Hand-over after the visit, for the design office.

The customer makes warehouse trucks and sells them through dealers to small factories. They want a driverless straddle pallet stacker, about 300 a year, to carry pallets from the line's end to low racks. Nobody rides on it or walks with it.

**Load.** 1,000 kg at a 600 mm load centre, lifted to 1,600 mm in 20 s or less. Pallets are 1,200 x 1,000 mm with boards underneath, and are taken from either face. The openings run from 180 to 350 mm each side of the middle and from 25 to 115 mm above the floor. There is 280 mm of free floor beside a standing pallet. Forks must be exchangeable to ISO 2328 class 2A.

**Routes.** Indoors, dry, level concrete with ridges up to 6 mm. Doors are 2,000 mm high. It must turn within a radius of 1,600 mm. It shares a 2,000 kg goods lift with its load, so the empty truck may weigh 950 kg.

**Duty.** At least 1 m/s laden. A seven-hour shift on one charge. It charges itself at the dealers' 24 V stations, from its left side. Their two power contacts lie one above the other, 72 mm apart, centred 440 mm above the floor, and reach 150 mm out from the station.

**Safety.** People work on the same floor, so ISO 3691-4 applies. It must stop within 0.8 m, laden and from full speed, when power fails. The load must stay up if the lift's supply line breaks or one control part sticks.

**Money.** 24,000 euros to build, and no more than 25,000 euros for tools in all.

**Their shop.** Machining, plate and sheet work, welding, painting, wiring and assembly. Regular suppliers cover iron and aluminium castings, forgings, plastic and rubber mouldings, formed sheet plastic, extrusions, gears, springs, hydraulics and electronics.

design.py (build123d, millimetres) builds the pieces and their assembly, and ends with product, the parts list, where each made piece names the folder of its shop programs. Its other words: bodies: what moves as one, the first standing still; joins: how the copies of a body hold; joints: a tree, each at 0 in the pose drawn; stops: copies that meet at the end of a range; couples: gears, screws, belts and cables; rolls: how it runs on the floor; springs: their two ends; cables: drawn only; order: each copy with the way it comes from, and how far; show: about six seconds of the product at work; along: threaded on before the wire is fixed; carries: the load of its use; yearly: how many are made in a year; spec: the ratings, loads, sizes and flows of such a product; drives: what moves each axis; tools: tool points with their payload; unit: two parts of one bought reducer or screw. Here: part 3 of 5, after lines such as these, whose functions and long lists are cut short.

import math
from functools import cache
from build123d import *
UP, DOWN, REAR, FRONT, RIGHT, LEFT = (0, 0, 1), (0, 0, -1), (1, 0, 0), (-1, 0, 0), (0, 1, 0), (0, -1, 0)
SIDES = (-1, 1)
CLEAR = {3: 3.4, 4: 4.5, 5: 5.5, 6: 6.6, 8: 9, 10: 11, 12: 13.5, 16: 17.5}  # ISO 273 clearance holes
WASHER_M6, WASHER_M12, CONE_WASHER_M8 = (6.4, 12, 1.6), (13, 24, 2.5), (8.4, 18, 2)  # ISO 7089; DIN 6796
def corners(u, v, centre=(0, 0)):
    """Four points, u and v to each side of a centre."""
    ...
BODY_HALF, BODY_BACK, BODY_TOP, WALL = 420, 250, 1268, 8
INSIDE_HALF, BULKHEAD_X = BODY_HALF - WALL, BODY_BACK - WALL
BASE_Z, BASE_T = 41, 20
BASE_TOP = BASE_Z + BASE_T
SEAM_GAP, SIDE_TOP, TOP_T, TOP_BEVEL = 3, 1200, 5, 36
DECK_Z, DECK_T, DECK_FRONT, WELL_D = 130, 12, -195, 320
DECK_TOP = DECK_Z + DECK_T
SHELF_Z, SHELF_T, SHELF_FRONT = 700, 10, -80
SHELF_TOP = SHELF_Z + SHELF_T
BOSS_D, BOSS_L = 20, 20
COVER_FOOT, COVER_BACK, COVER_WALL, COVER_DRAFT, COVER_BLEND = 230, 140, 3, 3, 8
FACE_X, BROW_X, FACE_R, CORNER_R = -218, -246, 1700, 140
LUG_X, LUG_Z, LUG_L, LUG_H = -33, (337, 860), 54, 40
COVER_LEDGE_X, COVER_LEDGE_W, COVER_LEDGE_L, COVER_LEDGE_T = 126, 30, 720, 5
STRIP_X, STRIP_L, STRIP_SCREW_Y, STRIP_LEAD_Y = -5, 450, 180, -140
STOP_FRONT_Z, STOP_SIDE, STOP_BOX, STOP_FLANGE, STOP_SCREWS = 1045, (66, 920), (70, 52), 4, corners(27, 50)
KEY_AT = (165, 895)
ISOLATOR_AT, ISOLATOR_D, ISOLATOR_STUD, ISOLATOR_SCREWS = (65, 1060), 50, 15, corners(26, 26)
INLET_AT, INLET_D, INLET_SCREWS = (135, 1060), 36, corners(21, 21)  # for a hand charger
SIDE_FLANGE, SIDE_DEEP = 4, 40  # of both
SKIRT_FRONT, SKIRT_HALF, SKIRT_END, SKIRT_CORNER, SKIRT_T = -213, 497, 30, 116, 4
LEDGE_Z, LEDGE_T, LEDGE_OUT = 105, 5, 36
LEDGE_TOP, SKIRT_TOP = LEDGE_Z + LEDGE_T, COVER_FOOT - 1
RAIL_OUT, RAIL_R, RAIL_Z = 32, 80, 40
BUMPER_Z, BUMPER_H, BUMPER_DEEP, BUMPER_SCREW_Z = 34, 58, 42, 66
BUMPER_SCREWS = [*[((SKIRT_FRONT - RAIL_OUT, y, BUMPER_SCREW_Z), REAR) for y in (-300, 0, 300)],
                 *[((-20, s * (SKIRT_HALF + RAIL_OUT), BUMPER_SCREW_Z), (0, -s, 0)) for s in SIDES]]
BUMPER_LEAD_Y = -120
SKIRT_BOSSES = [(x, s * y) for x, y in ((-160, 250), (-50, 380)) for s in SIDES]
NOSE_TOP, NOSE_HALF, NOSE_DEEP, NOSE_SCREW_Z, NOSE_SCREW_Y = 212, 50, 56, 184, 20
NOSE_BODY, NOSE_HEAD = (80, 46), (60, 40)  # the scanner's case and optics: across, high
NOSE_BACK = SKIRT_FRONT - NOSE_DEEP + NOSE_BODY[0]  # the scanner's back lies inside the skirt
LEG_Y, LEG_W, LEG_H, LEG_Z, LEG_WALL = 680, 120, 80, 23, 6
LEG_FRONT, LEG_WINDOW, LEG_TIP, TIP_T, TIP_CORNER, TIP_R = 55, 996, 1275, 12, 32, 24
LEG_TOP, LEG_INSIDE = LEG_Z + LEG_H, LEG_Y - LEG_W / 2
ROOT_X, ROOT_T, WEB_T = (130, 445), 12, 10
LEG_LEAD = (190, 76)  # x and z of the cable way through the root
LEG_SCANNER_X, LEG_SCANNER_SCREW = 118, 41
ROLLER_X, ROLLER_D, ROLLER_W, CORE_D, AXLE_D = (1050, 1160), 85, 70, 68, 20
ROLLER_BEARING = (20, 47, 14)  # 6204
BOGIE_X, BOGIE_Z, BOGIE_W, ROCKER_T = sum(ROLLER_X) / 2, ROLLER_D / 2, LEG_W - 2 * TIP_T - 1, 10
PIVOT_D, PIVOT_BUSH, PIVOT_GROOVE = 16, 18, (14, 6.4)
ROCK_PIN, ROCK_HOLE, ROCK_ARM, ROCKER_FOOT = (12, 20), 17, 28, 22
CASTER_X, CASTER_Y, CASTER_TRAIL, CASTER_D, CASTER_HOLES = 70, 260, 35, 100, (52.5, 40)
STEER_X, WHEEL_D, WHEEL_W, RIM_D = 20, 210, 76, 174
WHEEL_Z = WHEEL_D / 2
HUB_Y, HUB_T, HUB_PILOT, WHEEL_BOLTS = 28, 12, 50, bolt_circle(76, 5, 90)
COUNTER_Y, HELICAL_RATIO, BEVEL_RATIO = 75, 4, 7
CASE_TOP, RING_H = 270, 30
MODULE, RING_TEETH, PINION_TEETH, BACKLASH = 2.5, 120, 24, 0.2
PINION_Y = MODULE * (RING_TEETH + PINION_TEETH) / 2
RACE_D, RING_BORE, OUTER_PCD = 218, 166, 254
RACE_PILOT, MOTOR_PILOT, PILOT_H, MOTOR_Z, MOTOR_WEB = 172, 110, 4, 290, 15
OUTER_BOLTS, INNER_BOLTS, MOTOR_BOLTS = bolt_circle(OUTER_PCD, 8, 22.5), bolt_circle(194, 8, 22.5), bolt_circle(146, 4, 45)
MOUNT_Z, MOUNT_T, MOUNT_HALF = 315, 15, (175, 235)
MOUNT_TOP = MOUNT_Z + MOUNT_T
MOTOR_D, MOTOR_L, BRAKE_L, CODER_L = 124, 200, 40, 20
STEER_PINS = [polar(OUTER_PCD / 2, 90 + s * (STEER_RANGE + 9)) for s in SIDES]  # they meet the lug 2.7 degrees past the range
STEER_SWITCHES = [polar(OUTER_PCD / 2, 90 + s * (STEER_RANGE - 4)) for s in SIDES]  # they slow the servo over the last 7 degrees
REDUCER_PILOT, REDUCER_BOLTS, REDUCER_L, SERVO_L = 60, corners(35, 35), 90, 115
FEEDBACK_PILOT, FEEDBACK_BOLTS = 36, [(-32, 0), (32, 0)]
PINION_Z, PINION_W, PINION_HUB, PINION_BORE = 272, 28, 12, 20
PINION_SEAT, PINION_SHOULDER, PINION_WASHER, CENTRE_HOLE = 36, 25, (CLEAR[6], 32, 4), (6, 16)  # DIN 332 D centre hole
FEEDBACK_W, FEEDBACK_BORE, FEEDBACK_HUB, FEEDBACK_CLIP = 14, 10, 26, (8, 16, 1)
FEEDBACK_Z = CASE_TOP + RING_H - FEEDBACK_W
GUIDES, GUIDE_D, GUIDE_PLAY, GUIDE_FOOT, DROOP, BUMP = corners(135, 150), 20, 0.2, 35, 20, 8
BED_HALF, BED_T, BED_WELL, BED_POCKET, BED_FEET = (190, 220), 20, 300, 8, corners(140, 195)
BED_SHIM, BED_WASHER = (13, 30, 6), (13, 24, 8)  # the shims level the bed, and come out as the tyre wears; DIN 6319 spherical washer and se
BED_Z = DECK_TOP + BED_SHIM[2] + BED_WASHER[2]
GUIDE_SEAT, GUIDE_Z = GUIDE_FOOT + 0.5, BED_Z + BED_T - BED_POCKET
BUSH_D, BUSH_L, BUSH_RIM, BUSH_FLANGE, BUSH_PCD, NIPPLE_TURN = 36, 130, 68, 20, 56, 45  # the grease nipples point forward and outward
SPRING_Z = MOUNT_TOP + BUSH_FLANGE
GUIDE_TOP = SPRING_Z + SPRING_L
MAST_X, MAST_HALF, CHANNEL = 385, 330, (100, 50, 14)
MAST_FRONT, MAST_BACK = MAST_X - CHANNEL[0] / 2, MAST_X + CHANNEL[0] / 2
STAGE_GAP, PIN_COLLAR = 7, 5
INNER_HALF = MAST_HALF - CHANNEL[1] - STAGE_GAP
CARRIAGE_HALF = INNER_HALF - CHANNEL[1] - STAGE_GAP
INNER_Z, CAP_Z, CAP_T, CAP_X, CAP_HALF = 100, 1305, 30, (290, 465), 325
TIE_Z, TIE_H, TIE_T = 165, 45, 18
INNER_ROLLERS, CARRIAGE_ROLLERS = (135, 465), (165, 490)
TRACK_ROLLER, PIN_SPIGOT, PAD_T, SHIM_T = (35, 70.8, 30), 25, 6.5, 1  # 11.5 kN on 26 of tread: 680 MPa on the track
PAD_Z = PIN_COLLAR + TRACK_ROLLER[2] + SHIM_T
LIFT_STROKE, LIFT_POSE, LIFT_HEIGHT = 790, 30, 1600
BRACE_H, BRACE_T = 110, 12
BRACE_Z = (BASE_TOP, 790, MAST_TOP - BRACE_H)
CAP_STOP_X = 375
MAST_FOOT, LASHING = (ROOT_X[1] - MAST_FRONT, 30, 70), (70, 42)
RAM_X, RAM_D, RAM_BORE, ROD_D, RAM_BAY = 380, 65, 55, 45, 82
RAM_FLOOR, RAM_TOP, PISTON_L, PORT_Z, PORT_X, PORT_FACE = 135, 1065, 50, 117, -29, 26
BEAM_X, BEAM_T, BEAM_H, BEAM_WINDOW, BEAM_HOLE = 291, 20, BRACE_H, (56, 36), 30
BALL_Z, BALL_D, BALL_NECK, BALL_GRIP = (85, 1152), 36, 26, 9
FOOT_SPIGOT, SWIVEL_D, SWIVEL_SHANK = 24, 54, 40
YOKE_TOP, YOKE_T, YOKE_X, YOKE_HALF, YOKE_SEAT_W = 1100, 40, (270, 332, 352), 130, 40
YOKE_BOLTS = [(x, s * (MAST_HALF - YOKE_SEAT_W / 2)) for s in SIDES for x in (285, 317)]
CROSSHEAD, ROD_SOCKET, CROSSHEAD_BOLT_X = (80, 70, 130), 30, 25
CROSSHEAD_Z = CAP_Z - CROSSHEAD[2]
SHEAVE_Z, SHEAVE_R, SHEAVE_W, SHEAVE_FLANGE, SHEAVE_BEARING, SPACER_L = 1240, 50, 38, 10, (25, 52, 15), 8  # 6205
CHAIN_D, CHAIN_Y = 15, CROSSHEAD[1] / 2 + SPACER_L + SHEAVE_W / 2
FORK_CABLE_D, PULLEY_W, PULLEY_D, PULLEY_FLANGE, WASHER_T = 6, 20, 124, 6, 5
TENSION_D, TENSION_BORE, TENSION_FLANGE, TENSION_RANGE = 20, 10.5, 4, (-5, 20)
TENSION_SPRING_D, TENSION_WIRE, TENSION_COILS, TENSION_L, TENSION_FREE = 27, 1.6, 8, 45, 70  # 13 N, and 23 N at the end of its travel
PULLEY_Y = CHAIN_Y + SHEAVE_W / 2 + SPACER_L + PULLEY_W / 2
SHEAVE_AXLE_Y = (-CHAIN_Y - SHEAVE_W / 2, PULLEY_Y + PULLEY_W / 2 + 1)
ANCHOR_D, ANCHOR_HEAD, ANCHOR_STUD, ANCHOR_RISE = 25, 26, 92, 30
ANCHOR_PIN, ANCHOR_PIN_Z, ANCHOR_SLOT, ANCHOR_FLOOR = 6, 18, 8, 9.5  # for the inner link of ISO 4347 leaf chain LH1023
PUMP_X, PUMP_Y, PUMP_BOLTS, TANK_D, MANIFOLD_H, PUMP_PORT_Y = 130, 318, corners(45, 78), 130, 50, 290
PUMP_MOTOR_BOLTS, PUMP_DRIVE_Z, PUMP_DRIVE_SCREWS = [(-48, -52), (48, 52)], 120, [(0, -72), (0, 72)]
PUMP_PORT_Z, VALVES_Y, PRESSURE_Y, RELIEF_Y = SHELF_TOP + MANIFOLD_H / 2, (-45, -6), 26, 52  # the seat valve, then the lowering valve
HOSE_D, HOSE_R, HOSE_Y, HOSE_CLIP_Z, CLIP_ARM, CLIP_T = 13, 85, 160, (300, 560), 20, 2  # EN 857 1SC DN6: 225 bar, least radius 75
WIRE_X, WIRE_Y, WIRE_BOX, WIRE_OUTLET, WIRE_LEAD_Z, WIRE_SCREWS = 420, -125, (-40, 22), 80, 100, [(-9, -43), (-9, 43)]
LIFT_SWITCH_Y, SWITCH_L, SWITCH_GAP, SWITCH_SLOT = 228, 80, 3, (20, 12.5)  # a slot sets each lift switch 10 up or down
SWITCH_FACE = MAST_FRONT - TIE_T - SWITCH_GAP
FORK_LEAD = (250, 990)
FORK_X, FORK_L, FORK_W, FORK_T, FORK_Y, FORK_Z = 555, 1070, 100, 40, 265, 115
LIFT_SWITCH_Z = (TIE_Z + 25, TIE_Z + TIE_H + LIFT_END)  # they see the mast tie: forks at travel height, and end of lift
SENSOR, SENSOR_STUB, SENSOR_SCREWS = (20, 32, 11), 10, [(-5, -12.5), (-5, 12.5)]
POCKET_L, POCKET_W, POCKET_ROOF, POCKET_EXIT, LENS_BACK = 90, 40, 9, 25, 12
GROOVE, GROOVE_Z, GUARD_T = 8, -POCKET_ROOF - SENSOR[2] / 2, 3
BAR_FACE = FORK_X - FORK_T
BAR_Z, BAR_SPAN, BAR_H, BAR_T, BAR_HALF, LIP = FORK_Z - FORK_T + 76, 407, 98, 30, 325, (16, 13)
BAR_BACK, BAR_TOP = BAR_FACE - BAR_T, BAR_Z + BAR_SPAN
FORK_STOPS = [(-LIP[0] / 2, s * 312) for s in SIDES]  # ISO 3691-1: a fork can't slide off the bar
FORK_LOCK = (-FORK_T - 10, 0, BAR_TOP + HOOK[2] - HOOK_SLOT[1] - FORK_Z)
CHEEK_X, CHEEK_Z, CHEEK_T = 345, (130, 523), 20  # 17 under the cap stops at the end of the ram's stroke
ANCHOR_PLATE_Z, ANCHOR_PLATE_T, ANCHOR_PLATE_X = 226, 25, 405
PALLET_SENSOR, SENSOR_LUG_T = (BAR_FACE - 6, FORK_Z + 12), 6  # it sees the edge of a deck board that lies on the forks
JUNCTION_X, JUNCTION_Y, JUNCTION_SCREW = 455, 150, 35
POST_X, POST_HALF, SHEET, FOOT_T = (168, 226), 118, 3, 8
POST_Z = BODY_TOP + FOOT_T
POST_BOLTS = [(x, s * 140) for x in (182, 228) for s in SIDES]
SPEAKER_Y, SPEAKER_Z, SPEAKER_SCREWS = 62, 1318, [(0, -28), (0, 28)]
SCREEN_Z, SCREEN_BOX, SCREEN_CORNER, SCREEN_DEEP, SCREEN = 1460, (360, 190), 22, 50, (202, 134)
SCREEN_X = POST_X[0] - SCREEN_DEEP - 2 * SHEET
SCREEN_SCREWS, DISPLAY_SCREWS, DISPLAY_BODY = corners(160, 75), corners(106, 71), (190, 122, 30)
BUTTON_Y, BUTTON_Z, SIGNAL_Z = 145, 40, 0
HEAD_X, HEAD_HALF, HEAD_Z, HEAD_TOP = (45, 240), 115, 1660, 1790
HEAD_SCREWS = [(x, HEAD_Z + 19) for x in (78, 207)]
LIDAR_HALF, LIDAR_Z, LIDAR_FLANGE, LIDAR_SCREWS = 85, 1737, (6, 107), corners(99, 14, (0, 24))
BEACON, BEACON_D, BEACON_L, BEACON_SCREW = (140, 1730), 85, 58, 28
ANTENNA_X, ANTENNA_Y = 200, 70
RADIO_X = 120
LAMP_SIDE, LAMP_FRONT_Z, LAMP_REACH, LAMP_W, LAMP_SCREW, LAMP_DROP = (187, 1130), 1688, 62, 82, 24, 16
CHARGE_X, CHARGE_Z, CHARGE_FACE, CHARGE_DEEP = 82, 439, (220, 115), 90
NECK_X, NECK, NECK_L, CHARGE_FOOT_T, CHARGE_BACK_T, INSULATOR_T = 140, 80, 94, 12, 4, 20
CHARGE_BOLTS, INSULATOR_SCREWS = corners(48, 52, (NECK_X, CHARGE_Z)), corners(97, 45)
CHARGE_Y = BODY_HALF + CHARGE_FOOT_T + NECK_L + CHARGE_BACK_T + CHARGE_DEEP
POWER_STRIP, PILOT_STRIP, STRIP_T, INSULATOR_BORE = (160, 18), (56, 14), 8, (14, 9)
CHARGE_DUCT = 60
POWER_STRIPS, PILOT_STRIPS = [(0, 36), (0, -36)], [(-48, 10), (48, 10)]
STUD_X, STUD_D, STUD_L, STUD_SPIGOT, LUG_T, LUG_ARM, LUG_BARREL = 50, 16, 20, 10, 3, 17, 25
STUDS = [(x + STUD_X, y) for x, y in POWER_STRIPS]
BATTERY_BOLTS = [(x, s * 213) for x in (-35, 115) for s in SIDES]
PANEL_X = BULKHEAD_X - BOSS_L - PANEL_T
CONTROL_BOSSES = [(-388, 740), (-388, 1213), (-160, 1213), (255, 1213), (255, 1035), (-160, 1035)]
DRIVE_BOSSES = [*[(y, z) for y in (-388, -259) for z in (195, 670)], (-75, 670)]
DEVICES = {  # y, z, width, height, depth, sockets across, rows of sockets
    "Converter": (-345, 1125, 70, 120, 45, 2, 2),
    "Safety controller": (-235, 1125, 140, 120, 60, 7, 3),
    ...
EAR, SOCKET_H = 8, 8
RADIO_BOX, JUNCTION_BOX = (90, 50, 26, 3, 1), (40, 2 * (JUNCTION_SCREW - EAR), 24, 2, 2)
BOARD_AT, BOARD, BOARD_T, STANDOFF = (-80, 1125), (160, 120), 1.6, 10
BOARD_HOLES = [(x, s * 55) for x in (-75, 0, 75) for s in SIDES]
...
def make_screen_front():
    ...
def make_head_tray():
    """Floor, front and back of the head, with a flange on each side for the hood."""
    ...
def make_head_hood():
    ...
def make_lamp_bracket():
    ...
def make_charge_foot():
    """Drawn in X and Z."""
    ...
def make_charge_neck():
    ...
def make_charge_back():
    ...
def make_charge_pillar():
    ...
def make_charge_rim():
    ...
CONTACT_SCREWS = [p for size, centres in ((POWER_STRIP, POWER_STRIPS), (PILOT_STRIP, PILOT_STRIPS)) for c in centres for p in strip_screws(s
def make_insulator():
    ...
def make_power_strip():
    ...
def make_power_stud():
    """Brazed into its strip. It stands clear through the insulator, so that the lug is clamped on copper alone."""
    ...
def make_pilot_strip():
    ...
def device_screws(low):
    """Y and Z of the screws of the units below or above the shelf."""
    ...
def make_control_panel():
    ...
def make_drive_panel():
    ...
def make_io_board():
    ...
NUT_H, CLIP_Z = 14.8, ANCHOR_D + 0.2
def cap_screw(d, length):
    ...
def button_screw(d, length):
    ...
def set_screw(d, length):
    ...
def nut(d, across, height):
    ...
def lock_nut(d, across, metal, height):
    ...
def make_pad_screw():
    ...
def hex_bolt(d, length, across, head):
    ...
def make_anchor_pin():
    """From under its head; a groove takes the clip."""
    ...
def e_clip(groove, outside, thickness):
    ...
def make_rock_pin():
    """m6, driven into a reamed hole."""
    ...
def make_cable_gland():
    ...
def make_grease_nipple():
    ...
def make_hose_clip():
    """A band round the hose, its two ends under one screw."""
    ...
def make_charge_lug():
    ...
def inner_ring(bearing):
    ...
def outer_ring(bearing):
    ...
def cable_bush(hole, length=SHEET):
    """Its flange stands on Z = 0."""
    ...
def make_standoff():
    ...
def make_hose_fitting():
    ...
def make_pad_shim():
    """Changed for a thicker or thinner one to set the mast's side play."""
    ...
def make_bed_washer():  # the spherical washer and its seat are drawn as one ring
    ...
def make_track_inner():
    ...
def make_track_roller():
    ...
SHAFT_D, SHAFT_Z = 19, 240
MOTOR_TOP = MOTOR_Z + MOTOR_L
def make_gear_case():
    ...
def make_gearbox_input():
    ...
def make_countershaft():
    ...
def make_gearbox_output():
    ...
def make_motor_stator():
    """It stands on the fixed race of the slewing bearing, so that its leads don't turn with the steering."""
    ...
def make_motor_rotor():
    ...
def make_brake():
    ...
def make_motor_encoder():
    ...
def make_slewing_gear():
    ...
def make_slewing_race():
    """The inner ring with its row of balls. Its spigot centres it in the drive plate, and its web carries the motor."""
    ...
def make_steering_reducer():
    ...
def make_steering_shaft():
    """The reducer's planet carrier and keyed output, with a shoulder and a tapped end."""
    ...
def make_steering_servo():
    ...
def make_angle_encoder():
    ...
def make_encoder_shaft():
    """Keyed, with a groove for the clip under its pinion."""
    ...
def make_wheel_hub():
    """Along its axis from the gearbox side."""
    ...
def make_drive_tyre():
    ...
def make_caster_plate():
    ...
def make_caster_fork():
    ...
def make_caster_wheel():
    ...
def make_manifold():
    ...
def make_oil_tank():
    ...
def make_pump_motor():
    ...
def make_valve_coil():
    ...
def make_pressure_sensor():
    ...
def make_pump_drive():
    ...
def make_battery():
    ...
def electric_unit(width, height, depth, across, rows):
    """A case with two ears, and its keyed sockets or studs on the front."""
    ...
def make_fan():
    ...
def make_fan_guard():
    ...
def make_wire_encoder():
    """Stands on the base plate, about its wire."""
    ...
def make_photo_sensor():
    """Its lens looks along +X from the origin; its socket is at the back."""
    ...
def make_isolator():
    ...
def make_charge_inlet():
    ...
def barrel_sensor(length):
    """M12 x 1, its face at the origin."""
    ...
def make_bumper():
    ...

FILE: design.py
def make_nose_scanner():
    """Hangs head down, its mirror ahead of the skirt, so that it sees the whole front; drawn facing out from its bracket."""
    side, height = NOSE_BODY
    with BuildPart() as part:
        Box(side, height, side, align=(Align.CENTER, Align.CENTER, Align.MIN))
        fillet(part.edges().filter_by(Axis.Y), 10)
        drum(*NOSE_HEAD, (0, -height / 2, side / 2), LEFT)
        drill(5, 10, [(s * NOSE_SCREW_Y, 0, 0) for s in SIDES], UP)
    return part.part


def make_leg_scanner():
    with BuildPart() as part:
        revolve(half_section((0, 0), (96, 0), (96, 4), (93, 6), (66, 6), (66, 26), (60, 28), (60, 46), (70, 48), (70, 82), (0, 82)))
        fillet(part.edges().sort_by(Axis.Z)[-1], 16)
        drill(CLEAR[5], 6, [(s * LEG_SCANNER_SCREW, 0, 6) for s in SIDES])
    return part.part


def make_head_scanner():
    """Its bowed window stands out of the head's front."""
    height, wall, (thick, half) = HEAD_TOP - SHEET - LIDAR_Z - 0.5, HEAD_X[0] + SHEET, LIDAR_FLANGE
    with BuildPart() as part:
        with BuildSketch():
            with BuildLine():
                Polyline((HEAD_X[0] - 6, LIDAR_HALF), (110, LIDAR_HALF), (110, -LIDAR_HALF), (HEAD_X[0] - 6, -LIDAR_HALF))
                ThreePointArc((HEAD_X[0] - 6, -LIDAR_HALF), (HEAD_X[0] - 22, 0), (HEAD_X[0] - 6, LIDAR_HALF))
            make_face()
        extrude(amount=height, dir=UP)
        block((wall, wall + thick), (-half, half), (0, height))
        drill(3, thick, [(wall, y, z) for y, z in LIDAR_SCREWS], REAR)
    return part.part


def make_beacon():
    with BuildPart() as part:
        revolve(half_section((0, 0), (BEACON_D + 4, 0), (BEACON_D + 4, 12), (BEACON_D, 14), (BEACON_D - 4, BEACON_L), (0, BEACON_L)))
        fillet(part.edges().sort_by(Axis.Z)[-1], 20)
        drill(4, 10, [(s * BEACON_SCREW, 0, 0) for s in SIDES], UP)
    return part.part


def make_antenna():
    with BuildPart() as part:
        drum(42, 12)
        fillet(part.edges().sort_by(Axis.Z)[-1], 6)
        drum(12, 12, along=DOWN)
    return part.part


def make_line_lamp():
    """About its pivot: Y up, Z outward."""
    with BuildPart() as part:
        extrude(Plane.YZ * outline([(-22 - LAMP_DROP, -22), (22, -22), (22, 22), (-LAMP_DROP, 22), (-22 - LAMP_DROP, 0)], 2), LAMP_W / 2, both=True)
        for s in SIDES:
            drill(5, 10, [(s * LAMP_W / 2, 0, 0)], (-s, 0, 0))
    return part.part


def make_lamp_lens():
    with BuildPart() as part:
        with BuildSketch(Plane((0, -11 - LAMP_DROP, 11), x_dir=REAR, z_dir=(0, -1, 1))):
            SlotOverall(LAMP_W - 10, 22)
        extrude(amount=4)
    return part.part


def make_light_strip():
    with BuildPart() as part:
        with BuildSketch():
            SlotOverall(STRIP_L, 26, rotation=90)
        extrude(amount=9)
        fillet(part.edges().group_by(Axis.Z)[-1], 4)
        drill(4, 7, [(0, s * STRIP_SCREW_Y, 0) for s in SIDES], UP)
    return part.part

def make_stop_box():
    with BuildPart() as part:
        with BuildSketch():
            RectangleRounded(STOP_BOX[0], STOP_BOX[0], 8)
        extrude(amount=STOP_BOX[1])
        chamfer(part.edges().group_by(Axis.Z)[-1], 2)
        with BuildSketch():
            RectangleRounded(STOP_BOX[0], 116, 8)
            pierce(CLEAR[4], STOP_SCREWS)
        extrude(amount=STOP_FLANGE)
        drill(22, STOP_BOX[1], [(0, 0, 0)], UP)
    return part.part


def button_neck():
    """M22 x 1.5, and the contact block behind it."""
    return half_section((0, -30), (19, -30), (19, -14), (22, -14), (22, 0), (0, 0))


def make_stop_button():
    with BuildPart() as part:
        revolve(button_neck())
        revolve(half_section((0, 0), (70, 0), (70, 4), (62, 6), (30, 6), (30, 12), (0, 12)))
    return part.part


def make_screen_stop():
    with BuildPart() as part:
        revolve(button_neck())
        drum(30, 12)
    return part.part


def make_stop_knob():
    with BuildPart() as part:
        revolve(half_section((0, 12), (24, 12), (24, 18), (40, 21), (40, 32), (0, 32)))
        fillet(part.edges().sort_by(Axis.Z)[-1], 7)
    return part.part


def make_push_button():
    with BuildPart() as part:
        revolve(button_neck())
        revolve(half_section((0, 0), (30, 0), (30, 6), (28, 8), (22, 8), (22, 6), (0, 6)))
    return part.part


def make_key_switch():
    with BuildPart() as part:
        revolve(button_neck())
        revolve(half_section((0, 0), (30, 0), (30, 10), (26, 13), (0, 13)))
        with BuildSketch(Plane.YZ):  # the key
            with Locations((0, 24)):
                RectangleRounded(22, 24, 7)
        extrude(amount=1.2, both=True)
    return part.part


def make_signal_lamp():
    with BuildPart() as part:
        revolve(button_neck())
        with BuildSketch():
            RectangleRounded(36, 26, 3)
        extrude(amount=7)
    return part.part


def make_display():
    with BuildPart() as part:
        with BuildSketch():
            RectangleRounded(224, 154, 6)
            pierce(CLEAR[3], DISPLAY_SCREWS)
        extrude(amount=3)
        with Locations((0, 0, 2)):
            Box(*SCREEN, 1, align=(Align.CENTER, Align.CENTER, Align.MIN), mode=Mode.SUBTRACT)
        Box(*DISPLAY_BODY, align=(Align.CENTER, Align.CENTER, Align.MAX))
    return part.part


def make_display_glass():
    with BuildPart() as part:
        with Locations((0, 0, 2)):
            Box(*SCREEN, 1.2, align=(Align.CENTER, Align.CENTER, Align.MIN))
    return part.part


def make_speaker():
    with BuildPart() as part:
        with BuildSketch():
            RectangleRounded(62, 68, 6)
            pierce(CLEAR[3], SPEAKER_SCREWS)
        extrude(amount=4)
        drum(44, 20, along=DOWN)
        with Locations((0, 0, 4)), GridLocations(0, 8, 1, 5):
            Box(46, 4, 4, mode=Mode.SUBTRACT)
    return part.part


# ---------------------------------------------------------------- places

def at(point, way=UP):
    """A place whose Z points that way; on a wall, its Y points up."""
    way = Vector(way)
    return Plane(point, x_dir=REAR if abs(way.Z) > 0.9 else Vector(UP).cross(way), z_dir=way).location


def on(place, points, z=0, way=UP):
    """Places for fasteners at points of another place."""
    return [place * at((x, y, z), way) for x, y in points]


def across(y):
    """For a plate that is drawn in X and Z, and is thick toward -Y."""
    return Plane.XZ.offset(-y).location


def outward(side):
    return (0, side, 0)


FLIP = Rot(180, 0, 0)
DRIVE = Pos(STEER_X, 0, 0)
REDUCER, FEEDBACK = Pos(STEER_X, -PINION_Y, MOUNT_TOP), Pos(STEER_X, PINION_Y, MOUNT_TOP)
IN_MESH = Rot(0, 0, 180 / PINION_TEETH)
PINION, FEEDBACK_PINION = Pos(STEER_X, -PINION_Y, PINION_Z) * IN_MESH, Pos(STEER_X, PINION_Y, FEEDBACK_Z) * IN_MESH
WHEEL = at((STEER_X, WHEEL_W / 2, WHEEL_Z), LEFT)
BUSHES = [DRIVE * Pos(x, y, SPRING_Z - BUSH_L) * Rot(0, 0, -math.copysign(NIPPLE_TURN, y)) for x, y in GUIDES]
CASTERS = [Pos(CASTER_X, s * CASTER_Y, 0) for s in SIDES]
BOGIES = [Pos(BOGIE_X, s * LEG_Y, BOGIE_Z) for s in SIDES]
ROCKERS = [bogie * across(y) for bogie in BOGIES for y in (ROCKER_T - BOGIE_W / 2, BOGIE_W / 2)]
ROLLER_AXES = [(x, s * LEG_Y, BOGIE_Z) for s in SIDES for x in ROLLER_X]
ROLLERS = [at(point, RIGHT) for point in ROLLER_AXES]
TRACKS = [at((MAST_X, s * half, z), outward(s)) for half, heights in ((INNER_HALF, INNER_ROLLERS), (CARRIAGE_HALF, CARRIAGE_ROLLERS)) for s in SIDES for z in heights]
RAM = Pos(RAM_X, 0, 0)
SHEAVE_AXIS = at((RAM_X, 0, SHEAVE_Z), RIGHT)
END_WASHERS = [RAM * at((0, 0, BASE_Z), DOWN), *[at((RAM_X, y, SHEAVE_Z), outward(s)) for s, y in zip(SIDES, SHEAVE_AXLE_Y)]]
ANCHORS = [*[((RAM_X - SHEAVE_R, s * CHAIN_Y, YOKE_TOP), YOKE_T) for s in SIDES],
           *[((RAM_X + SHEAVE_R, s * CHAIN_Y, ANCHOR_PLATE_Z + ANCHOR_PLATE_T), ANCHOR_PLATE_T) for s in SIDES]]
ANCHOR_PINS = [Pos(point) * at((0, -s * ANCHOR_D / 2, ANCHOR_RISE + ANCHOR_PIN_Z), outward(s)) for (point, _), s in zip(ANCHORS, (1, -1, 1, -1))]
RAM_PORT = at((RAM_X + PORT_X, 0, PORT_Z), FRONT)
HOSE_BOSSES = [at((BODY_BACK, HOSE_Y - CLIP_ARM, z), REAR) for z in HOSE_CLIP_Z]
TENSIONER = Pos(RAM_X - SHEAVE_R, PULLEY_Y, YOKE_TOP - YOKE_T)
SLEEVE_TOP = TENSIONER * Pos(0, 0, YOKE_T - TENSION_RANGE[0])
LIFT_SWITCHES = [at((SWITCH_FACE, LIFT_SWITCH_Y, z), FRONT) for z in LIFT_SWITCH_Z]
WIRE_ENCODER = Pos(WIRE_X, WIRE_Y, BASE_TOP)
FORKS = [Pos(FORK_X, s * FORK_Y, FORK_Z) for s in SIDES]
PALLET_LENS = Pos(PALLET_SENSOR[0], 0, PALLET_SENSOR[1])
PHOTO_SENSORS = [*[fork * Pos(FORK_L - LENS_BACK, 0, -POCKET_ROOF) * FLIP for fork in FORKS], PALLET_LENS * at((0, SENSOR_LUG_T / 2, 0), LEFT) * FLIP]
CAP_STOPS = [Pos(CAP_STOP_X, s * (CARRIAGE_HALF - CHEEK_T / 2), CAP_Z + CAP_T) for s in SIDES]
JUNCTION = Pos(JUNCTION_X, JUNCTION_Y, ANCHOR_PLATE_Z + ANCHOR_PLATE_T)
PUMP = Pos(PUMP_X, PUMP_Y, SHELF_TOP)
PUMP_DRIVE = at((PUMP_X - 57, PUMP_Y, SHELF_TOP + MANIFOLD_H + PUMP_DRIVE_Z), FRONT)
SEAT_VALVE, VALVE, PRESSURE = [at((PUMP_X - 60, PUMP_Y + y, PUMP_PORT_Z), FRONT) for y in (*VALVES_Y, PRESSURE_Y)]
UNITS = {name: at((PANEL_X, y, z), FRONT) for name, (y, z, *_) in DEVICES.items()}
IO_BOARD, FAN_PLACE = at((PANEL_X - STANDOFF, *BOARD_AT), FRONT), at((BULKHEAD_X, *FAN_AT), FRONT)
RADIO, RADIO_SCREWS = Pos(RADIO_X, 0, HEAD_Z + SHEET) * Rot(0, 0, 90), [(0, s * (RADIO_BOX[1] / 2 + EAR)) for s in SIDES]
SCREEN_FACE = at((SCREEN_X, 0, SCREEN_Z), FRONT)
SPEAKERS = [at((POST_X[0], s * SPEAKER_Y, SPEAKER_Z), FRONT) for s in SIDES]
BEACONS = [at((BEACON[0], s * HEAD_HALF, BEACON[1]), outward(s)) for s in SIDES]
LAMPS = [*[at((LAMP_SIDE[0], s * BODY_HALF, LAMP_SIDE[1]), outward(s)) for s in SIDES], at((HEAD_X[0], 0, LAMP_FRONT_Z), FRONT)]
STOP_BOXES = [at((STOP_SIDE[0], s * BODY_HALF, STOP_SIDE[1]), outward(s)) for s in SIDES]
STOPS = [*[box * Pos(0, 0, STOP_BOX[1]) for box in STOP_BOXES], at((BROW_X, 0, STOP_FRONT_Z), FRONT)]
SCREEN_STOP, START = [SCREEN_FACE * Pos(s * BUTTON_Y, BUTTON_Z) for s in SIDES]
KEY = at((KEY_AT[0], -BODY_HALF, KEY_AT[1]), LEFT)
ISOLATOR, INLET = [at((x, BODY_HALF, z), RIGHT) for x, z in (ISOLATOR_AT, INLET_AT)]
CHARGE = at((CHARGE_X, -CHARGE_Y, CHARGE_Z), LEFT)
LUGS = [CHARGE * at((x, y, INSULATOR_T - STRIP_T - STUD_L), DOWN) * Rot(0, 0, 180 * (y < 0)) for x, y in STUDS]
NOSE = at((NOSE_BACK, 0, NOSE_SCREW_Z), FRONT)
LEG_SCANNERS = [Pos(LEG_SCANNER_X, s * LEG_Y, LEG_TOP) for s in SIDES]


def copies(places, piece):
    return [place * piece for place in places]


def unit(name):
    return electric_unit(*DEVICES[name][2:])


if __name__ == "__main__":
    assembly = Compound(children=[
        # chassis
        Plane.YZ.offset(BULKHEAD_X).location * make_bulkhead(),  # Bulkhead-1
        across(-INSIDE_HALF) * make_left_side(),  # Left side-1
        across(BODY_HALF) * make_right_side(),  # Right side-1
        Location() * make_top_deck(),  # Top deck-1
        Pos(0, 0, DECK_Z) * make_deck(),  # Deck-1
        Pos(0, 0, SHELF_Z) * make_shelf(),  # Shelf-1
        Pos(0, 0, BASE_Z) * make_base_plate(),  # Base plate-1
        Plane.YZ.offset(BEAM_X).location * make_ram_beam(),  # Ram beam-1
        *copies([Pos(0, 0, LEG_TOP) * FLIP, Pos(0, 0, LEG_TOP - ROOT_T)], make_root_top()),  # Root top
        *copies([Pos(ROOT_X[0], s * (BODY_HALF + LEG_INSIDE) / 2, BASE_TOP) for s in SIDES], make_front_web()),  # Front web
        *copies([Pos(ROOT_X[1] - WEB_T, s * (MAST_HALF + LEG_INSIDE) / 2, BASE_TOP) for s in SIDES], make_rear_web()),  # Rear web
        *copies([Pos(BODY_BACK, 0, z) * across(y) for y in (BRACE_T - MAST_HALF, MAST_HALF) for z in BRACE_Z], make_mast_brace()),  # Mast brace
        *copies([Pos(MAST_X, s * MAST_HALF, BASE_TOP) * Rot(0, 0, 90 + 90 * s) for s in SIDES], make_outer_channel()),  # Outer channel
        *copies([Pos(MAST_FRONT, s * (MAST_HALF + MAST_FOOT[1] / 2), LEG_TOP) for s in SIDES], make_mast_foot()),  # Mast foot
        *copies([across(-MAST_HALF), across(MAST_HALF + BRACE_T)], make_mast_gusset()),  # Mast gusset
        *copies([at((MAST_FRONT + LASHING[0], s * (MAST_HALF + MAST_FOOT[1]), LEG_TOP + LASHING[1]), outward(s)) for s in SIDES], hex_bolt(12, 20, 18, 7.5)),  # Foot screw
        *copies([Pos(BODY_BACK, y, YOKE_TOP) for _, y in YOKE_BOLTS[::2]], make_yoke_seat()),  # Yoke seat
        *copies([cover_flank(s, z).offset(-COVER_WALL - WALL / 2).location for s in SIDES for z in LUG_Z], make_cover_lug()),  # Cover lug
        Pos(COVER_LEDGE_X, 0, BODY_TOP - TOP_T - COVER_LEDGE_T) * make_cover_ledge(),  # Cover ledge-1
        *copies([*[at((BULKHEAD_X, y, z), FRONT) for y, z in CONTROL_BOSSES + DRIVE_BOSSES], *on(Location(), SKIRT_BOSSES, LEDGE_TOP), *on(Location(), POST_BOLTS, BODY_TOP - TOP_T, DOWN), *HOSE_BOSSES], make_boss()),  # Boss
        # legs
        *copies([Pos(0, -LEG_Y, LEG_Z + LEG_H / 2), Pos(0, LEG_Y, LEG_Z + LEG_H / 2) * FLIP], make_leg()),  # Leg
        *copies([at((x, s * LEG_Y, LEG_Z + LEG_H / 2), REAR) for s in SIDES for x in (LEG_FRONT, LEG_WINDOW - LEG_WALL)], make_leg_cap()),  # Leg cap
        *copies([Pos(0, s * LEG_Y, LEG_Z) for s in SIDES], make_leg_tip()),  # Leg tip
        *copies([r * Pos(0, 0, -ROLLER_W / 2) for r in ROLLERS], make_roller_core()),  # Roller core
        *copies([r * Pos(0, 0, -ROLLER_W / 2) for r in ROLLERS], make_roller_tyre()),  # Roller tyre
        *copies([r * at((0, 0, s * ROLLER_W / 2), (0, 0, -s)) for r in ROLLERS for s in SIDES], outer_ring(ROLLER_BEARING)),  # Roller bearing outer
        *copies([r * at((0, 0, s * ROLLER_W / 2), (0, 0, -s)) for r in ROLLERS for s in SIDES], inner_ring(ROLLER_BEARING)),  # Roller bearing inner
        *copies([r * Pos(0, 0, ROLLER_BEARING[2] - ROLLER_W / 2) for r in ROLLERS], make_roller_spacer()),  # Roller spacer
        *copies([r * at((0, 0, s * ROLLER_W / 2), (0, 0, s)) for r in ROLLERS for s in SIDES], make_roller_collar()),  # Roller collar
        *copies([r * Pos(0, 0, -BOGIE_W / 2) for r in ROLLERS], make_roller_axle()),  # Roller axle
        *copies(ROCKERS, make_rocker_plate()),  # Rocker plate
        *copies(ROCKERS, ring(PIVOT_D + 0.03, PIVOT_BUSH + 0.04, ROCKER_T)),  # Pivot bush
        *copies([rocker * at((x - BOGIE_X, -AXLE_D / 2 - 12, ROCKER_T / 2), LEFT) for rocker in ROCKERS for x in ROLLER_X], set_screw(5, 12)),  # Axle lock
        *copies([bogie * at((0, -LEG_W / 2, 0), RIGHT) for bogie in BOGIES], make_bogie_pin()),  # Bogie pin
        *copies([bogie * at((0, (LEG_W - TIP_T) / 2, -PIVOT_GROOVE[0] / 2 - 12), DOWN) for bogie in BOGIES], set_screw(6, 12)),  # Bogie lock
        *copies([bogie * at((0, LEG_W / 2, ROCK_ARM), LEFT) for bogie in BOGIES], make_rock_pin()),  # Rock pin
        # casters
        *copies(CASTERS, make_caster_plate()),  # Caster plate
        *copies(CASTERS, make_caster_fork()),  # Caster fork
        *copies([c * at((CASTER_TRAIL, -20.5, CASTER_D / 2), RIGHT) for c in CASTERS], make_caster_wheel()),  # Caster wheel
        *copies([p for c in CASTERS for p in on(c, corners(*CASTER_HOLES), DECK_Z - 6, DOWN)], cap_screw(8, 16)),  # Caster screw
        # traction
        DRIVE * make_gear_case(),  # Gear case-1
        DRIVE * make_gearbox_input(),  # Gearbox input-1
        DRIVE * Pos(0, COUNTER_Y) * make_countershaft(),  # Countershaft-1
        DRIVE * make_gearbox_output(),  # Gearbox output-1
        WHEEL * make_wheel_hub(),  # Wheel hub-1
        WHEEL * make_drive_tyre(),  # Drive tyre-1
        *copies(on(WHEEL, WHEEL_BOLTS, WHEEL_W / 2 - HUB_Y + HUB_T), cap_screw(10, 25)),  # Wheel screw
        DRIVE * make_motor_stator(),  # Motor stator-1
        DRIVE * make_motor_rotor(),  # Motor rotor-1
        DRIVE * Pos(0, 0, MOTOR_TOP) * make_brake(),  # Brake-1
        DRIVE * Pos(0, 0, MOTOR_TOP + 0.3) * ring(SHAFT_D, 86, 8),  # Brake disc-1
        DRIVE * Pos(0, 0, MOTOR_TOP + BRAKE_L) * make_motor_encoder(),  # Motor encoder-1
        *copies(on(DRIVE, MOTOR_BOLTS, MOTOR_Z + 12), cap_screw(8, 25)),  # Motor screw
        # steering
        DRIVE * Pos(0, 0, CASE_TOP) * make_slewing_gear(),  # Slewing gear-1
        DRIVE * Pos(0, 0, CASE_TOP) * make_slewing_race(),  # Slewing race-1
        *copies(on(DRIVE, OUTER_BOLTS, CASE_TOP + RING_H - 11), cap_screw(10, 30)),  # Ring screw
        *copies(on(DRIVE, INNER_BOLTS, MOUNT_TOP), cap_screw(10, 35)),  # Race screw
        DRIVE * Pos(0, OUTER_PCD / 2, CASE_TOP + RING_H) * cap_screw(10, 16),  # Steering lug-1
        DRIVE * Pos(0, 0, MOUNT_Z) * make_drive_plate(),  # Drive plate-1
        *copies(on(DRIVE, STEER_PINS, MOUNT_TOP), cap_screw(12, 25)),  # Steering stop
        REDUCER * make_steering_reducer(),  # Steering reducer-1
        REDUCER * IN_MESH * make_steering_shaft(),  # Steering shaft-1
        REDUCER * Pos(0, 0, REDUCER_L) * make_steering_servo(),  # Steering servo-1
        *copies(on(REDUCER, REDUCER_BOLTS, 10), cap_screw(6, 20)),  # Reducer screw
        PINION * make_steering_pinion(),  # Steering pinion-1
        PINION * at((0, -PINION_BORE / 2 - 10, PINION_W + PINION_HUB / 2), LEFT) * set_screw(6, 10),  # Pinion lock-1
        PINION * FLIP * make_pinion_washer(),  # Pinion washer-1
        PINION * FLIP * Pos(0, 0, PINION_WASHER[2]) * cap_screw(6, 20),  # Pinion screw-1
        FEEDBACK * make_angle_encoder(),  # Angle encoder-1
        FEEDBACK * IN_MESH * make_encoder_shaft(),  # Encoder shaft-1
        *copies(on(FEEDBACK, FEEDBACK_BOLTS, 6), cap_screw(5, 16)),  # Encoder screw
        FEEDBACK_PINION * make_feedback_pinion(),  # Feedback pinion-1
        FEEDBACK_PINION * at((0, -FEEDBACK_BORE / 2 - 8, FEEDBACK_W + PINION_HUB / 2), LEFT) * set_screw(4, 8),  # Feedback lock-1
        FEEDBACK_PINION * Pos(0, 0, -FEEDBACK_CLIP[2] - 0.02) * e_clip(*FEEDBACK_CLIP),  # Feedback clip-1
        *copies([*on(DRIVE, STEER_SWITCHES, MOUNT_Z - 2), *LIFT_SWITCHES], barrel_sensor(SWITCH_L)),  # Limit switch
        *copies([*on(DRIVE, STEER_SWITCHES, MOUNT_TOP), *[at((x, LIFT_SWITCH_Y, z), way) for x, way in ((BODY_BACK, REAR), (BULKHEAD_X, FRONT)) for z in LIFT_SWITCH_Z]], nut(12, 18, 6)),  # Switch nut
        # suspension
        DRIVE * Pos(0, 0, BED_Z) * make_drive_bed(),  # Drive bed-1
        *copies(on(DRIVE, BED_FEET, DECK_TOP), ring(*BED_SHIM)),  # Bed shim
        *copies(on(DRIVE, BED_FEET, DECK_TOP + BED_SHIM[2]), make_bed_washer()),  # Bed washer
        *copies(on(DRIVE, BED_FEET, DECK_Z, DOWN), cap_screw(12, 45)),  # Bed screw
        *copies(BUSHES, make_guide_bush()),  # Guide bush
        *copies(on(DRIVE, bush_screws(), SPRING_Z), cap_screw(6, 30)),  # Bush screw
        *copies([bush * at((-BUSH_RIM / 2, 0, BUSH_L - BUSH_FLANGE / 2), FRONT) for bush in BUSHES], make_grease_nipple()),  # Grease nipple
        *copies(on(DRIVE, GUIDES, GUIDE_Z), make_guide_post()),  # Guide post
        *copies(on(DRIVE, GUIDES, SPRING_Z), make_drive_spring()),  # Drive spring
        *copies(on(DRIVE, GUIDES, GUIDE_TOP), make_spring_seat()),  # Spring seat
        *copies([*on(DRIVE, GUIDES, BED_Z, DOWN), *on(DRIVE, GUIDES, GUIDE_TOP + 10)], cap_screw(12, 30)),  # Guide screw
        # inner mast
        *copies([Pos(MAST_X, s * INNER_HALF, INNER_Z) * Rot(0, 0, 90 + 90 * s) for s in SIDES], make_inner_channel()),  # Inner channel
        Pos(MAST_FRONT - TIE_T, 0, TIE_Z) * make_mast_tie(),  # Mast tie-1
        Pos(0, 0, CAP_Z) * make_mast_cap(),  # Mast cap-1
        *copies([p * Pos(0, 0, NUT_H) for p in CAP_STOPS], hex_bolt(16, 50, 24, 10)),  # Cap stop
        *copies(CAP_STOPS, nut(16, 24, NUT_H)),  # Stop nut
        *copies(TRACKS, make_roller_pin()),  # Roller pin
        *copies([t * Pos(0, 0, PIN_COLLAR) for t in TRACKS], make_track_inner()),  # Track inner
        *copies([t * Pos(0, 0, PIN_COLLAR) for t in TRACKS], make_track_roller()),  # Track roller
        *copies([t * Pos(0, 0, PAD_Z - SHIM_T) for t in TRACKS], make_pad_shim()),  # Pad shim
        *copies([t * Pos(0, 0, PAD_Z) for t in TRACKS], make_thrust_pad()),  # Thrust pad
        *copies([t * Pos(0, 0, PAD_Z + PAD_T - 0.54) for t in TRACKS], make_pad_screw()),  # Pad screw
        # ram
        RAM * Pos(0, 0, BASE_TOP) * make_ram_foot(),  # Ram foot-1
        RAM * Pos(0, 0, BALL_Z[0]) * make_ram_tube(),  # Ram tube-1
        RAM * Pos(0, 0, RAM_FLOOR + LIFT_POSE) * make_ram_rod(),  # Ram rod-1
        RAM * Pos(0, 0, CROSSHEAD_Z) * make_rod_swivel(),  # Rod swivel-1
        Pos(0, 0, YOKE_TOP - YOKE_T) * make_ram_yoke(),  # Ram yoke-1
        *copies(on(Location(), YOKE_BOLTS, YOKE_TOP - YOKE_T, DOWN), cap_screw(10, 60)),  # Yoke screw
        RAM_PORT * make_hose_fitting(),  # Burst valve-1
        at((PUMP_X + 60, PUMP_PORT_Y, PUMP_PORT_Z), REAR) * make_hose_fitting(),  # Hose fitting-1
        *copies([boss * Pos(0, 0, BOSS_L) for boss in HOSE_BOSSES], make_hose_clip()),  # Hose clip
        *copies([boss * Pos(0, 0, BOSS_L + CLIP_T) for boss in HOSE_BOSSES], cap_screw(8, 16)),  # Clip screw
        *copies(END_WASHERS, make_end_washer()),  # End washer
        *copies([p * Pos(0, 0, WASHER_T) for p in END_WASHERS], cap_screw(10, 20)),  # End screw
        # crosshead and chains
        RAM * Pos(0, 0, CROSSHEAD_Z) * make_crosshead(),  # Crosshead-1
        *copies([Pos(RAM_X + s * CROSSHEAD_BOLT_X, 0, CAP_Z + CAP_T) for s in SIDES], cap_screw(12, 50)),  # Crosshead screw

        *copies([at((RAM_X + d / 2 + 20, 0, z), REAR) for d, z in ((SWIVEL_SHANK, CROSSHEAD_Z + ROD_SOCKET / 2), (SHEAVE_BEARING[0], SHEAVE_Z))], set_screw(8, 20)),  # Crosshead lock
        SHEAVE_AXIS * Pos(0, 0, SHEAVE_AXLE_Y[0]) * make_sheave_axle(),  # Sheave axle-1
        *copies([SHEAVE_AXIS * Pos(0, 0, s * CHAIN_Y - SHEAVE_W / 2) for s in SIDES], make_sheave()),  # Sheave
        *copies([SHEAVE_AXIS * at((0, 0, s * CHAIN_Y + k * SHEAVE_W / 2), (0, 0, -k)) for s in SIDES for k in SIDES], outer_ring(SHEAVE_BEARING)),  # Sheave bearing outer
        *copies([SHEAVE_AXIS * at((0, 0, s * CHAIN_Y + k * SHEAVE_W / 2), (0, 0, -k)) for s in SIDES for k in SIDES], inner_ring(SHEAVE_BEARING)),  # Sheave bearing inner
        *copies([SHEAVE_AXIS * Pos(0, 0, y - SPACER_L / 2) for y in (-CHAIN_Y, CHAIN_Y, -(CROSSHEAD[1] + SPACER_L) / 2, (CROSSHEAD[1] + SPACER_L) / 2, PULLEY_Y - (PULLEY_W + SPACER_L) / 2)], make_sheave_spacer()),  # Sheave spacer
        SHEAVE_AXIS * Pos(0, 0, PULLEY_Y - PULLEY_W / 2 + 0.5) * make_cable_pulley(),  # Cable pulley-1
        *copies([Pos(point) * Pos(0, 0, ANCHOR_RISE) for point, _ in ANCHORS], make_chain_anchor()),  # Chain anchor
        *copies(ANCHOR_PINS, make_anchor_pin()),  # Anchor pin
        *copies([p * Pos(0, 0, CLIP_Z + 0.02) for p in ANCHOR_PINS], e_clip(5, 11, 0.7)),  # Anchor clip
        *copies([Pos(point) * Pos(0, 0, -grip - NUT_H) for point, grip in ANCHORS], nut(16, 24, NUT_H)),  # Anchor nut
        *copies([Pos(point) for point, _ in ANCHORS], nut(16, 24, 8)),  # Anchor locknut
        TENSIONER * make_tension_sleeve(),  # Tension sleeve-1
        TENSIONER * Pos(0, 0, -TENSION_L) * make_tension_spring(),  # Tension spring-1
        SLEEVE_TOP * ring(*WASHER_M12),  # Tension washer-1
        *copies([SLEEVE_TOP * Pos(0, 0, WASHER_M12[2]), RAM * Pos(SHEAVE_R, PULLEY_Y, ANCHOR_PLATE_Z + ANCHOR_PLATE_T)], make_cable_gland()),  # Cable gland
        WIRE_ENCODER * make_wire_encoder(),  # Wire encoder-1
        *copies(on(WIRE_ENCODER, WIRE_SCREWS, 4), cap_screw(5, 12)),  # Wire encoder screw
        at((WIRE_X, WIRE_Y, ANCHOR_PLATE_Z), DOWN) * cap_screw(5, 10),  # Wire screw-1
        # carriage and forks
        Pos(BAR_FACE, 0, BAR_TOP) * make_upper_bar(),  # Upper bar-1
        Pos(BAR_FACE, 0, BAR_Z) * FLIP * make_lower_bar(),  # Lower bar-1
        *copies([Pos(BAR_BACK, s * (BAR_HALF - 30), BAR_Z + BAR_H) for s in SIDES], make_carriage_post()),  # Carriage post
        *copies([across(CHEEK_T - CARRIAGE_HALF), across(CARRIAGE_HALF)], make_carriage_cheek()),  # Carriage cheek
        Pos(0, 0, ANCHOR_PLATE_Z) * make_anchor_plate(),  # Anchor plate-1
        PALLET_LENS * across(SENSOR_LUG_T / 2) * make_sensor_lug(),  # Sensor lug-1
        *copies(FORKS, make_fork()),  # Fork
        *copies([fork * Pos(0, FORK_W / 2, GROOVE_Z) for fork in FORKS], make_lead_guard()),  # Lead guard
        *copies([fork * Pos(FORK_LOCK) for fork in FORKS], cap_screw(10, 35)),  # Fork lock
        *copies(on(Pos(BAR_FACE, 0, BAR_TOP), FORK_STOPS), cap_screw(8, 16)),  # Fork stop
        *copies(PHOTO_SENSORS, make_photo_sensor()),  # Photo sensor
        *copies([p for sensor in PHOTO_SENSORS for p in on(sensor, SENSOR_SCREWS, SENSOR[2])], cap_screw(3, 16)),  # Sensor screw
        JUNCTION * electric_unit(*JUNCTION_BOX),  # Junction box-1
        *copies(on(JUNCTION, [(0, s * JUNCTION_SCREW) for s in SIDES], 3), cap_screw(4, 10)),  # Junction screw
        # hydraulic pack and battery
        PUMP * make_manifold(),  # Manifold-1
        PUMP * make_oil_tank(),  # Oil tank-1
        PUMP * Pos(0, 0, MANIFOLD_H) * make_pump_motor(),  # Pump motor-1
        PUMP_DRIVE * make_pump_drive(),  # Pump drive-1
        VALVE * make_valve_coil(),  # Valve coil-1
        SEAT_VALVE * make_valve_coil(),  # Seat valve-1
        PRESSURE * make_pressure_sensor(),  # Pressure sensor-1
        *copies(on(PUMP, PUMP_MOTOR_BOLTS, MANIFOLD_H + 8), cap_screw(6, 20)),  # Pump motor screw
        *copies(on(PUMP_DRIVE, PUMP_DRIVE_SCREWS, 3), cap_screw(5, 12)),  # Pump drive screw
        *copies([PUMP * at((s * TANK_D / 2, 0, -20), (s, 0, 0)) for s in SIDES], cap_screw(6, 12)),  # Tank screw
        *copies(on(PUMP, PUMP_BOLTS, 10), hex_bolt(8, 20, 13, 5.3)),  # Pump screw
        Pos(0, 0, SHELF_TOP) * make_battery(),  # Battery-1
        *copies(on(Location(), BATTERY_BOLTS, SHELF_TOP + 4), cap_screw(8, 16)),  # Battery screw
        ISOLATOR * make_isolator(),  # Isolator-1
        INLET * make_charge_inlet(),  # Charge inlet-1
        *copies([*on(ISOLATOR, ISOLATOR_SCREWS, SIDE_FLANGE), *on(INLET, INLET_SCREWS, SIDE_FLANGE)], button_screw(5, 12)),  # Side screw
        # electrics
        Plane.YZ.offset(PANEL_X).location * make_control_panel(),  # Control panel-1
        Plane.YZ.offset(PANEL_X).location * make_drive_panel(),  # Drive panel-1
        *copies([at((PANEL_X, y, z), FRONT) for y, z in CONTROL_BOSSES + DRIVE_BOSSES], cap_screw(8, 20)),  # Panel screw
        UNITS["Converter"] * unit("Converter"),  # Converter-1
        UNITS["Safety controller"] * unit("Safety controller"),  # Safety controller-1
        UNITS["Computer"] * unit("Computer"),  # Computer-1
        UNITS["Network switch"] * unit("Network switch"),  # Network switch-1
        UNITS["Main fuse"] * unit("Main fuse"),  # Main fuse-1
        UNITS["Main contactor"] * unit("Main contactor"),  # Main contactor-1
        UNITS["Charge contactor"] * unit("Charge contactor"),  # Charge contactor-1
        UNITS["Charge fuse"] * unit("Charge fuse"),  # Charge fuse-1
        UNITS["Control fuse"] * unit("Control fuse"),  # Control fuse-1
        UNITS["Return bar"] * unit("Return bar"),  # Return bar-1
        UNITS["Traction drive"] * unit("Traction drive"),  # Traction drive-1
        UNITS["Drive fuses"] * unit("Drive fuses"),  # Drive fuses-1
        UNITS["Steering drive"] * unit("Steering drive"),  # Steering drive-1
        *copies([at((PANEL_X - 3, y, z), FRONT) for y, z in device_screws(low=False) + device_screws(low=True)], cap_screw(4, 10)),  # Unit screw
        *copies(on(IO_BOARD, BOARD_HOLES, -STANDOFF), make_standoff()),  # Standoff
        IO_BOARD * make_io_board(),  # IO board-1
        *copies(on(IO_BOARD, BOARD_HOLES, BOARD_T), cap_screw(3, 6)),  # Board screw
        FAN_PLACE * make_fan(),  # Fan-1
        FAN_PLACE * Pos(0, 0, FAN[1]) * make_fan_guard(),  # Fan guard-1
        *copies(on(FAN_PLACE, FAN_HOLES, FAN[1] + FAN_GUARD_T), cap_screw(4, 35)),  # Fan screw
        # charging block
        across(-BODY_HALF) * make_charge_foot(),  # Charge foot-1
        at((NECK_X, -BODY_HALF - CHARGE_FOOT_T, CHARGE_Z), LEFT) * make_charge_neck(),  # Charge neck-1
        CHARGE * Pos(0, 0, -CHARGE_DEEP - CHARGE_BACK_T) * make_charge_back(),  # Charge back-1
        CHARGE * Pos(0, 0, -CHARGE_DEEP) * make_charge_rim(),  # Charge rim-1
        *copies(on(CHARGE, INSULATOR_SCREWS, -CHARGE_DEEP), make_charge_pillar()),  # Charge pillar
        CHARGE * make_insulator(),  # Insulator-1
        *copies(on(CHARGE, POWER_STRIPS, INSULATOR_T - STRIP_T), make_power_strip()),  # Power strip
        *copies(on(CHARGE, STUDS, INSULATOR_T - STRIP_T), make_power_stud()),  # Power stud
        *copies(LUGS, make_charge_lug()),  # Charge lug
        *copies([lug * Pos(0, 0, LUG_T) for lug in LUGS], ring(*CONE_WASHER_M8)),  # Lug washer
        *copies([lug * Pos(0, 0, LUG_T + CONE_WASHER_M8[2]) for lug in LUGS], cap_screw(8, 16)),  # Lug screw
        *copies(on(CHARGE, PILOT_STRIPS, INSULATOR_T - STRIP_T), make_pilot_strip()),  # Pilot strip
        *copies(on(CHARGE, CONTACT_SCREWS, 0, DOWN), ring(*WASHER_M6)),  # Contact washer
        *copies(on(CHARGE, CONTACT_SCREWS, -WASHER_M6[2], DOWN), cap_screw(6, 20)),  # Contact screw
        *copies(on(CHARGE, INSULATOR_SCREWS, INSULATOR_T - INSULATOR_BORE[1]), ring(*WASHER_M6)),  # Insulator washer
        *copies(on(CHARGE, INSULATOR_SCREWS, INSULATOR_T - INSULATOR_BORE[1] + WASHER_M6[2]), cap_screw(6, 20)),  # Insulator screw
        *copies([at((x, -INSIDE_HALF, z), RIGHT) for x, z in CHARGE_BOLTS], cap_screw(8, 20)),  # Charge screw
        # post, screen and head
        Pos(0, 0, BODY_TOP) * make_post_foot(),  # Post foot-1
        Pos(POST_X[0], 0, POST_Z) * make_post(),  # Post-1
        at((POST_X[1] - SHEET, 0, POST_Z), REAR) * make_post_back(),  # Post back-1
        *copies(on(Location(), POST_BOLTS, POST_Z), cap_screw(8, 25)),  # Post screw
        SCREEN_FACE * Pos(0, 0, -SCREEN_DEEP - 2 * SHEET) * make_screen_back(),  # Screen back-1
        SCREEN_FACE * Pos(0, 0, -SCREEN_DEEP - SHEET) * make_screen_rim(),  # Screen rim-1
        SCREEN_FACE * Pos(0, 0, -SHEET) * make_screen_front(),  # Screen front-1
        *copies(on(SCREEN_FACE, SCREEN_SCREWS, -SCREEN_DEEP - SHEET), make_screen_pillar()),  # Screen pillar
        *copies(on(SCREEN_FACE, SCREEN_SCREWS), button_screw(4, 10)),  # Screen screw
        SCREEN_FACE * make_display(),  # Display-1
        SCREEN_FACE * make_display_glass(),  # Display glass-1
        *copies(on(SCREEN_FACE, DISPLAY_SCREWS, 3), button_screw(3, 8)),  # Display screw
        START * make_push_button(),  # Push button-1
        SCREEN_STOP * make_screen_stop(),  # Screen stop-1
        *copies(on(SCREEN_FACE, [(s * BUTTON_Y, SIGNAL_Z) for s in SIDES]), make_signal_lamp()),  # Signal lamp
        *copies([*on(SCREEN_FACE, [(s * BUTTON_Y, z) for z in (BUTTON_Z, SIGNAL_Z) for s in SIDES], -SHEET, DOWN), STOPS[2] * at((0, 0, -COVER_WALL - 0.1), DOWN),
                 KEY * at((0, 0, -WALL), DOWN)], nut(22, 26, 5)),  # Button nut
        *copies(SPEAKERS, make_speaker()),  # Speaker
        *copies([p for speaker in SPEAKERS for p in on(speaker, SPEAKER_SCREWS, 4)], button_screw(3, 8)),  # Speaker screw
        Pos(0, 0, HEAD_Z) * make_head_tray(),  # Head tray-1
        Pos(0, 0, HEAD_Z) * make_head_hood(),  # Head hood-1
        *copies([at((x, s * HEAD_HALF, z), outward(s)) for s in SIDES for x, z in HEAD_SCREWS], button_screw(3, 8)),  # Hood screw
        Pos(0, 0, LIDAR_Z) * make_head_scanner(),  # Head scanner-1
        *copies([at((HEAD_X[0], y, LIDAR_Z + z), FRONT) for y, z in LIDAR_SCREWS], button_screw(3, 8)),  # Head scanner screw
        *copies(BEACONS, make_beacon()),  # Beacon
        *copies([p for beacon in BEACONS for p in on(beacon, [(s * BEACON_SCREW, 0) for s in SIDES], -SHEET, DOWN)], button_screw(4, 10)),  # Beacon screw
        *copies([Pos(ANTENNA_X, s * ANTENNA_Y, HEAD_TOP) for s in SIDES], make_antenna()),  # Antenna
        *copies([at((ANTENNA_X, s * ANTENNA_Y, HEAD_TOP - SHEET), DOWN) for s in SIDES], nut(12, 18, 6)),  # Antenna nut
        RADIO * electric_unit(*RADIO_BOX),  # Radio-1
        *copies(on(RADIO, RADIO_SCREWS, -SHEET, DOWN), button_screw(4, 12)),  # Radio screw
        *copies(on(RADIO, RADIO_SCREWS, 3), lock_nut(4, 7, 3.2, 5)),  # Radio nut
        # lamps, stop buttons and scanners
        *copies(LAMPS, make_lamp_bracket()),  # Lamp bracket
        *copies([p for lamp in LAMPS for p in on(lamp, [(s * LAMP_SCREW, 0) for s in SIDES], SHEET)], button_screw(5, 16)),  # Bracket screw
        *copies(on(LAMPS[2], [(s * LAMP_SCREW, 0) for s in SIDES], -SHEET, DOWN), lock_nut(5, 8, 4.7, 6.2)),  # Bracket nut
        *copies([lamp * Pos(0, 0, LAMP_REACH) for lamp in LAMPS], make_line_lamp()),  # Line lamp
        *copies([lamp * Pos(0, 0, LAMP_REACH) for lamp in LAMPS], make_lamp_lens()),  # Lamp lens
        *copies([lamp * at((s * (LAMP_W / 2 + SHEET), 0, LAMP_REACH), (s, 0, 0)) for lamp in LAMPS for s in SIDES], button_screw(5, 10)),  # Lamp screw
        *copies(STOP_BOXES, make_stop_box()),  # Stop box
        *copies([p for box in STOP_BOXES for p in on(box, STOP_SCREWS, STOP_FLANGE)], button_screw(4, 12)),  # Stop box screw
        KEY * make_key_switch(),  # Key switch-1
        *copies(STOPS, make_stop_button()),  # Stop button
        *copies([*STOPS, SCREEN_STOP], make_stop_knob()),  # Stop knob
        *copies(LEG_SCANNERS, make_leg_scanner()),  # Leg scanner
        *copies([p for scanner in LEG_SCANNERS for p in on(scanner, [(s * LEG_SCANNER_SCREW, 0) for s in SIDES], 6)], button_screw(5, 12)),  # Leg scanner screw
        # cable bushes
        *copies([*[p for lamp, wall in zip(LAMPS, (WALL, WALL, SHEET)) for p in (lamp * Pos(0, 0, SHEET), lamp * at((0, 0, -wall), DOWN))],
                 *[beacon * at((0, 0, -SHEET), DOWN) for beacon in BEACONS], NOSE * at((0, 0, -SHEET), DOWN),
                 at((SKIRT_FRONT - RAIL_OUT + SKIRT_T, BUMPER_LEAD_Y, BUMPER_SCREW_Z), REAR)], cable_bush(14)),  # Small bush
        *copies([*[box * at((0, 0, -WALL), DOWN) for box in STOP_BOXES], *[at((BULKHEAD_X, *p), FRONT) for p in (FORK_LEAD, (WIRE_Y, WIRE_LEAD_Z))]], cable_bush(18, WALL)),  # Large bush
        *copies([at((LEG_LEAD[0], s * INSIDE_HALF, LEG_LEAD[1]), outward(-s)) for s in SIDES], cable_bush(18, LEG_INSIDE + LEG_WALL - INSIDE_HALF)),  # Leg conduit
        *copies([at((NECK_X, -INSIDE_HALF, CHARGE_Z), RIGHT), CHARGE * Pos(NECK_X - CHARGE_X, 0, -CHARGE_DEEP)], cable_bush(CHARGE_DUCT, CHARGE_BACK_T)),  # Charge bush
        at((BODY_BACK, PUMP_PORT_Y, PUMP_PORT_Z), REAR) * cable_bush(32, WALL),  # Hose bush-1
        # skirt and cover
        Pos(0, 0, LEDGE_Z) * make_skirt_ledge(),  # Skirt ledge-1
        Pos(0, 0, LEDGE_TOP) * make_skirt_wall(),  # Skirt wall-1
        Pos(0, 0, SKIRT_TOP - SKIRT_T) * make_skirt_top(),  # Skirt top-1
        Pos(0, 0, RAIL_Z) * make_bumper_rail(),  # Bumper rail-1
        Pos(SKIRT_FRONT, 0, NOSE_TOP) * make_nose_hood(),  # Nose hood-1
        NOSE * Pos(0, 0, -SHEET) * make_nose_bracket(),  # Nose bracket-1
        Location() * make_bumper(),  # Bumper-1
        *copies([at(point, way) * Pos(0, 0, SKIRT_T) for point, way in BUMPER_SCREWS], cap_screw(5, 12)),  # Bumper screw
        NOSE * make_nose_scanner(),  # Nose scanner-1
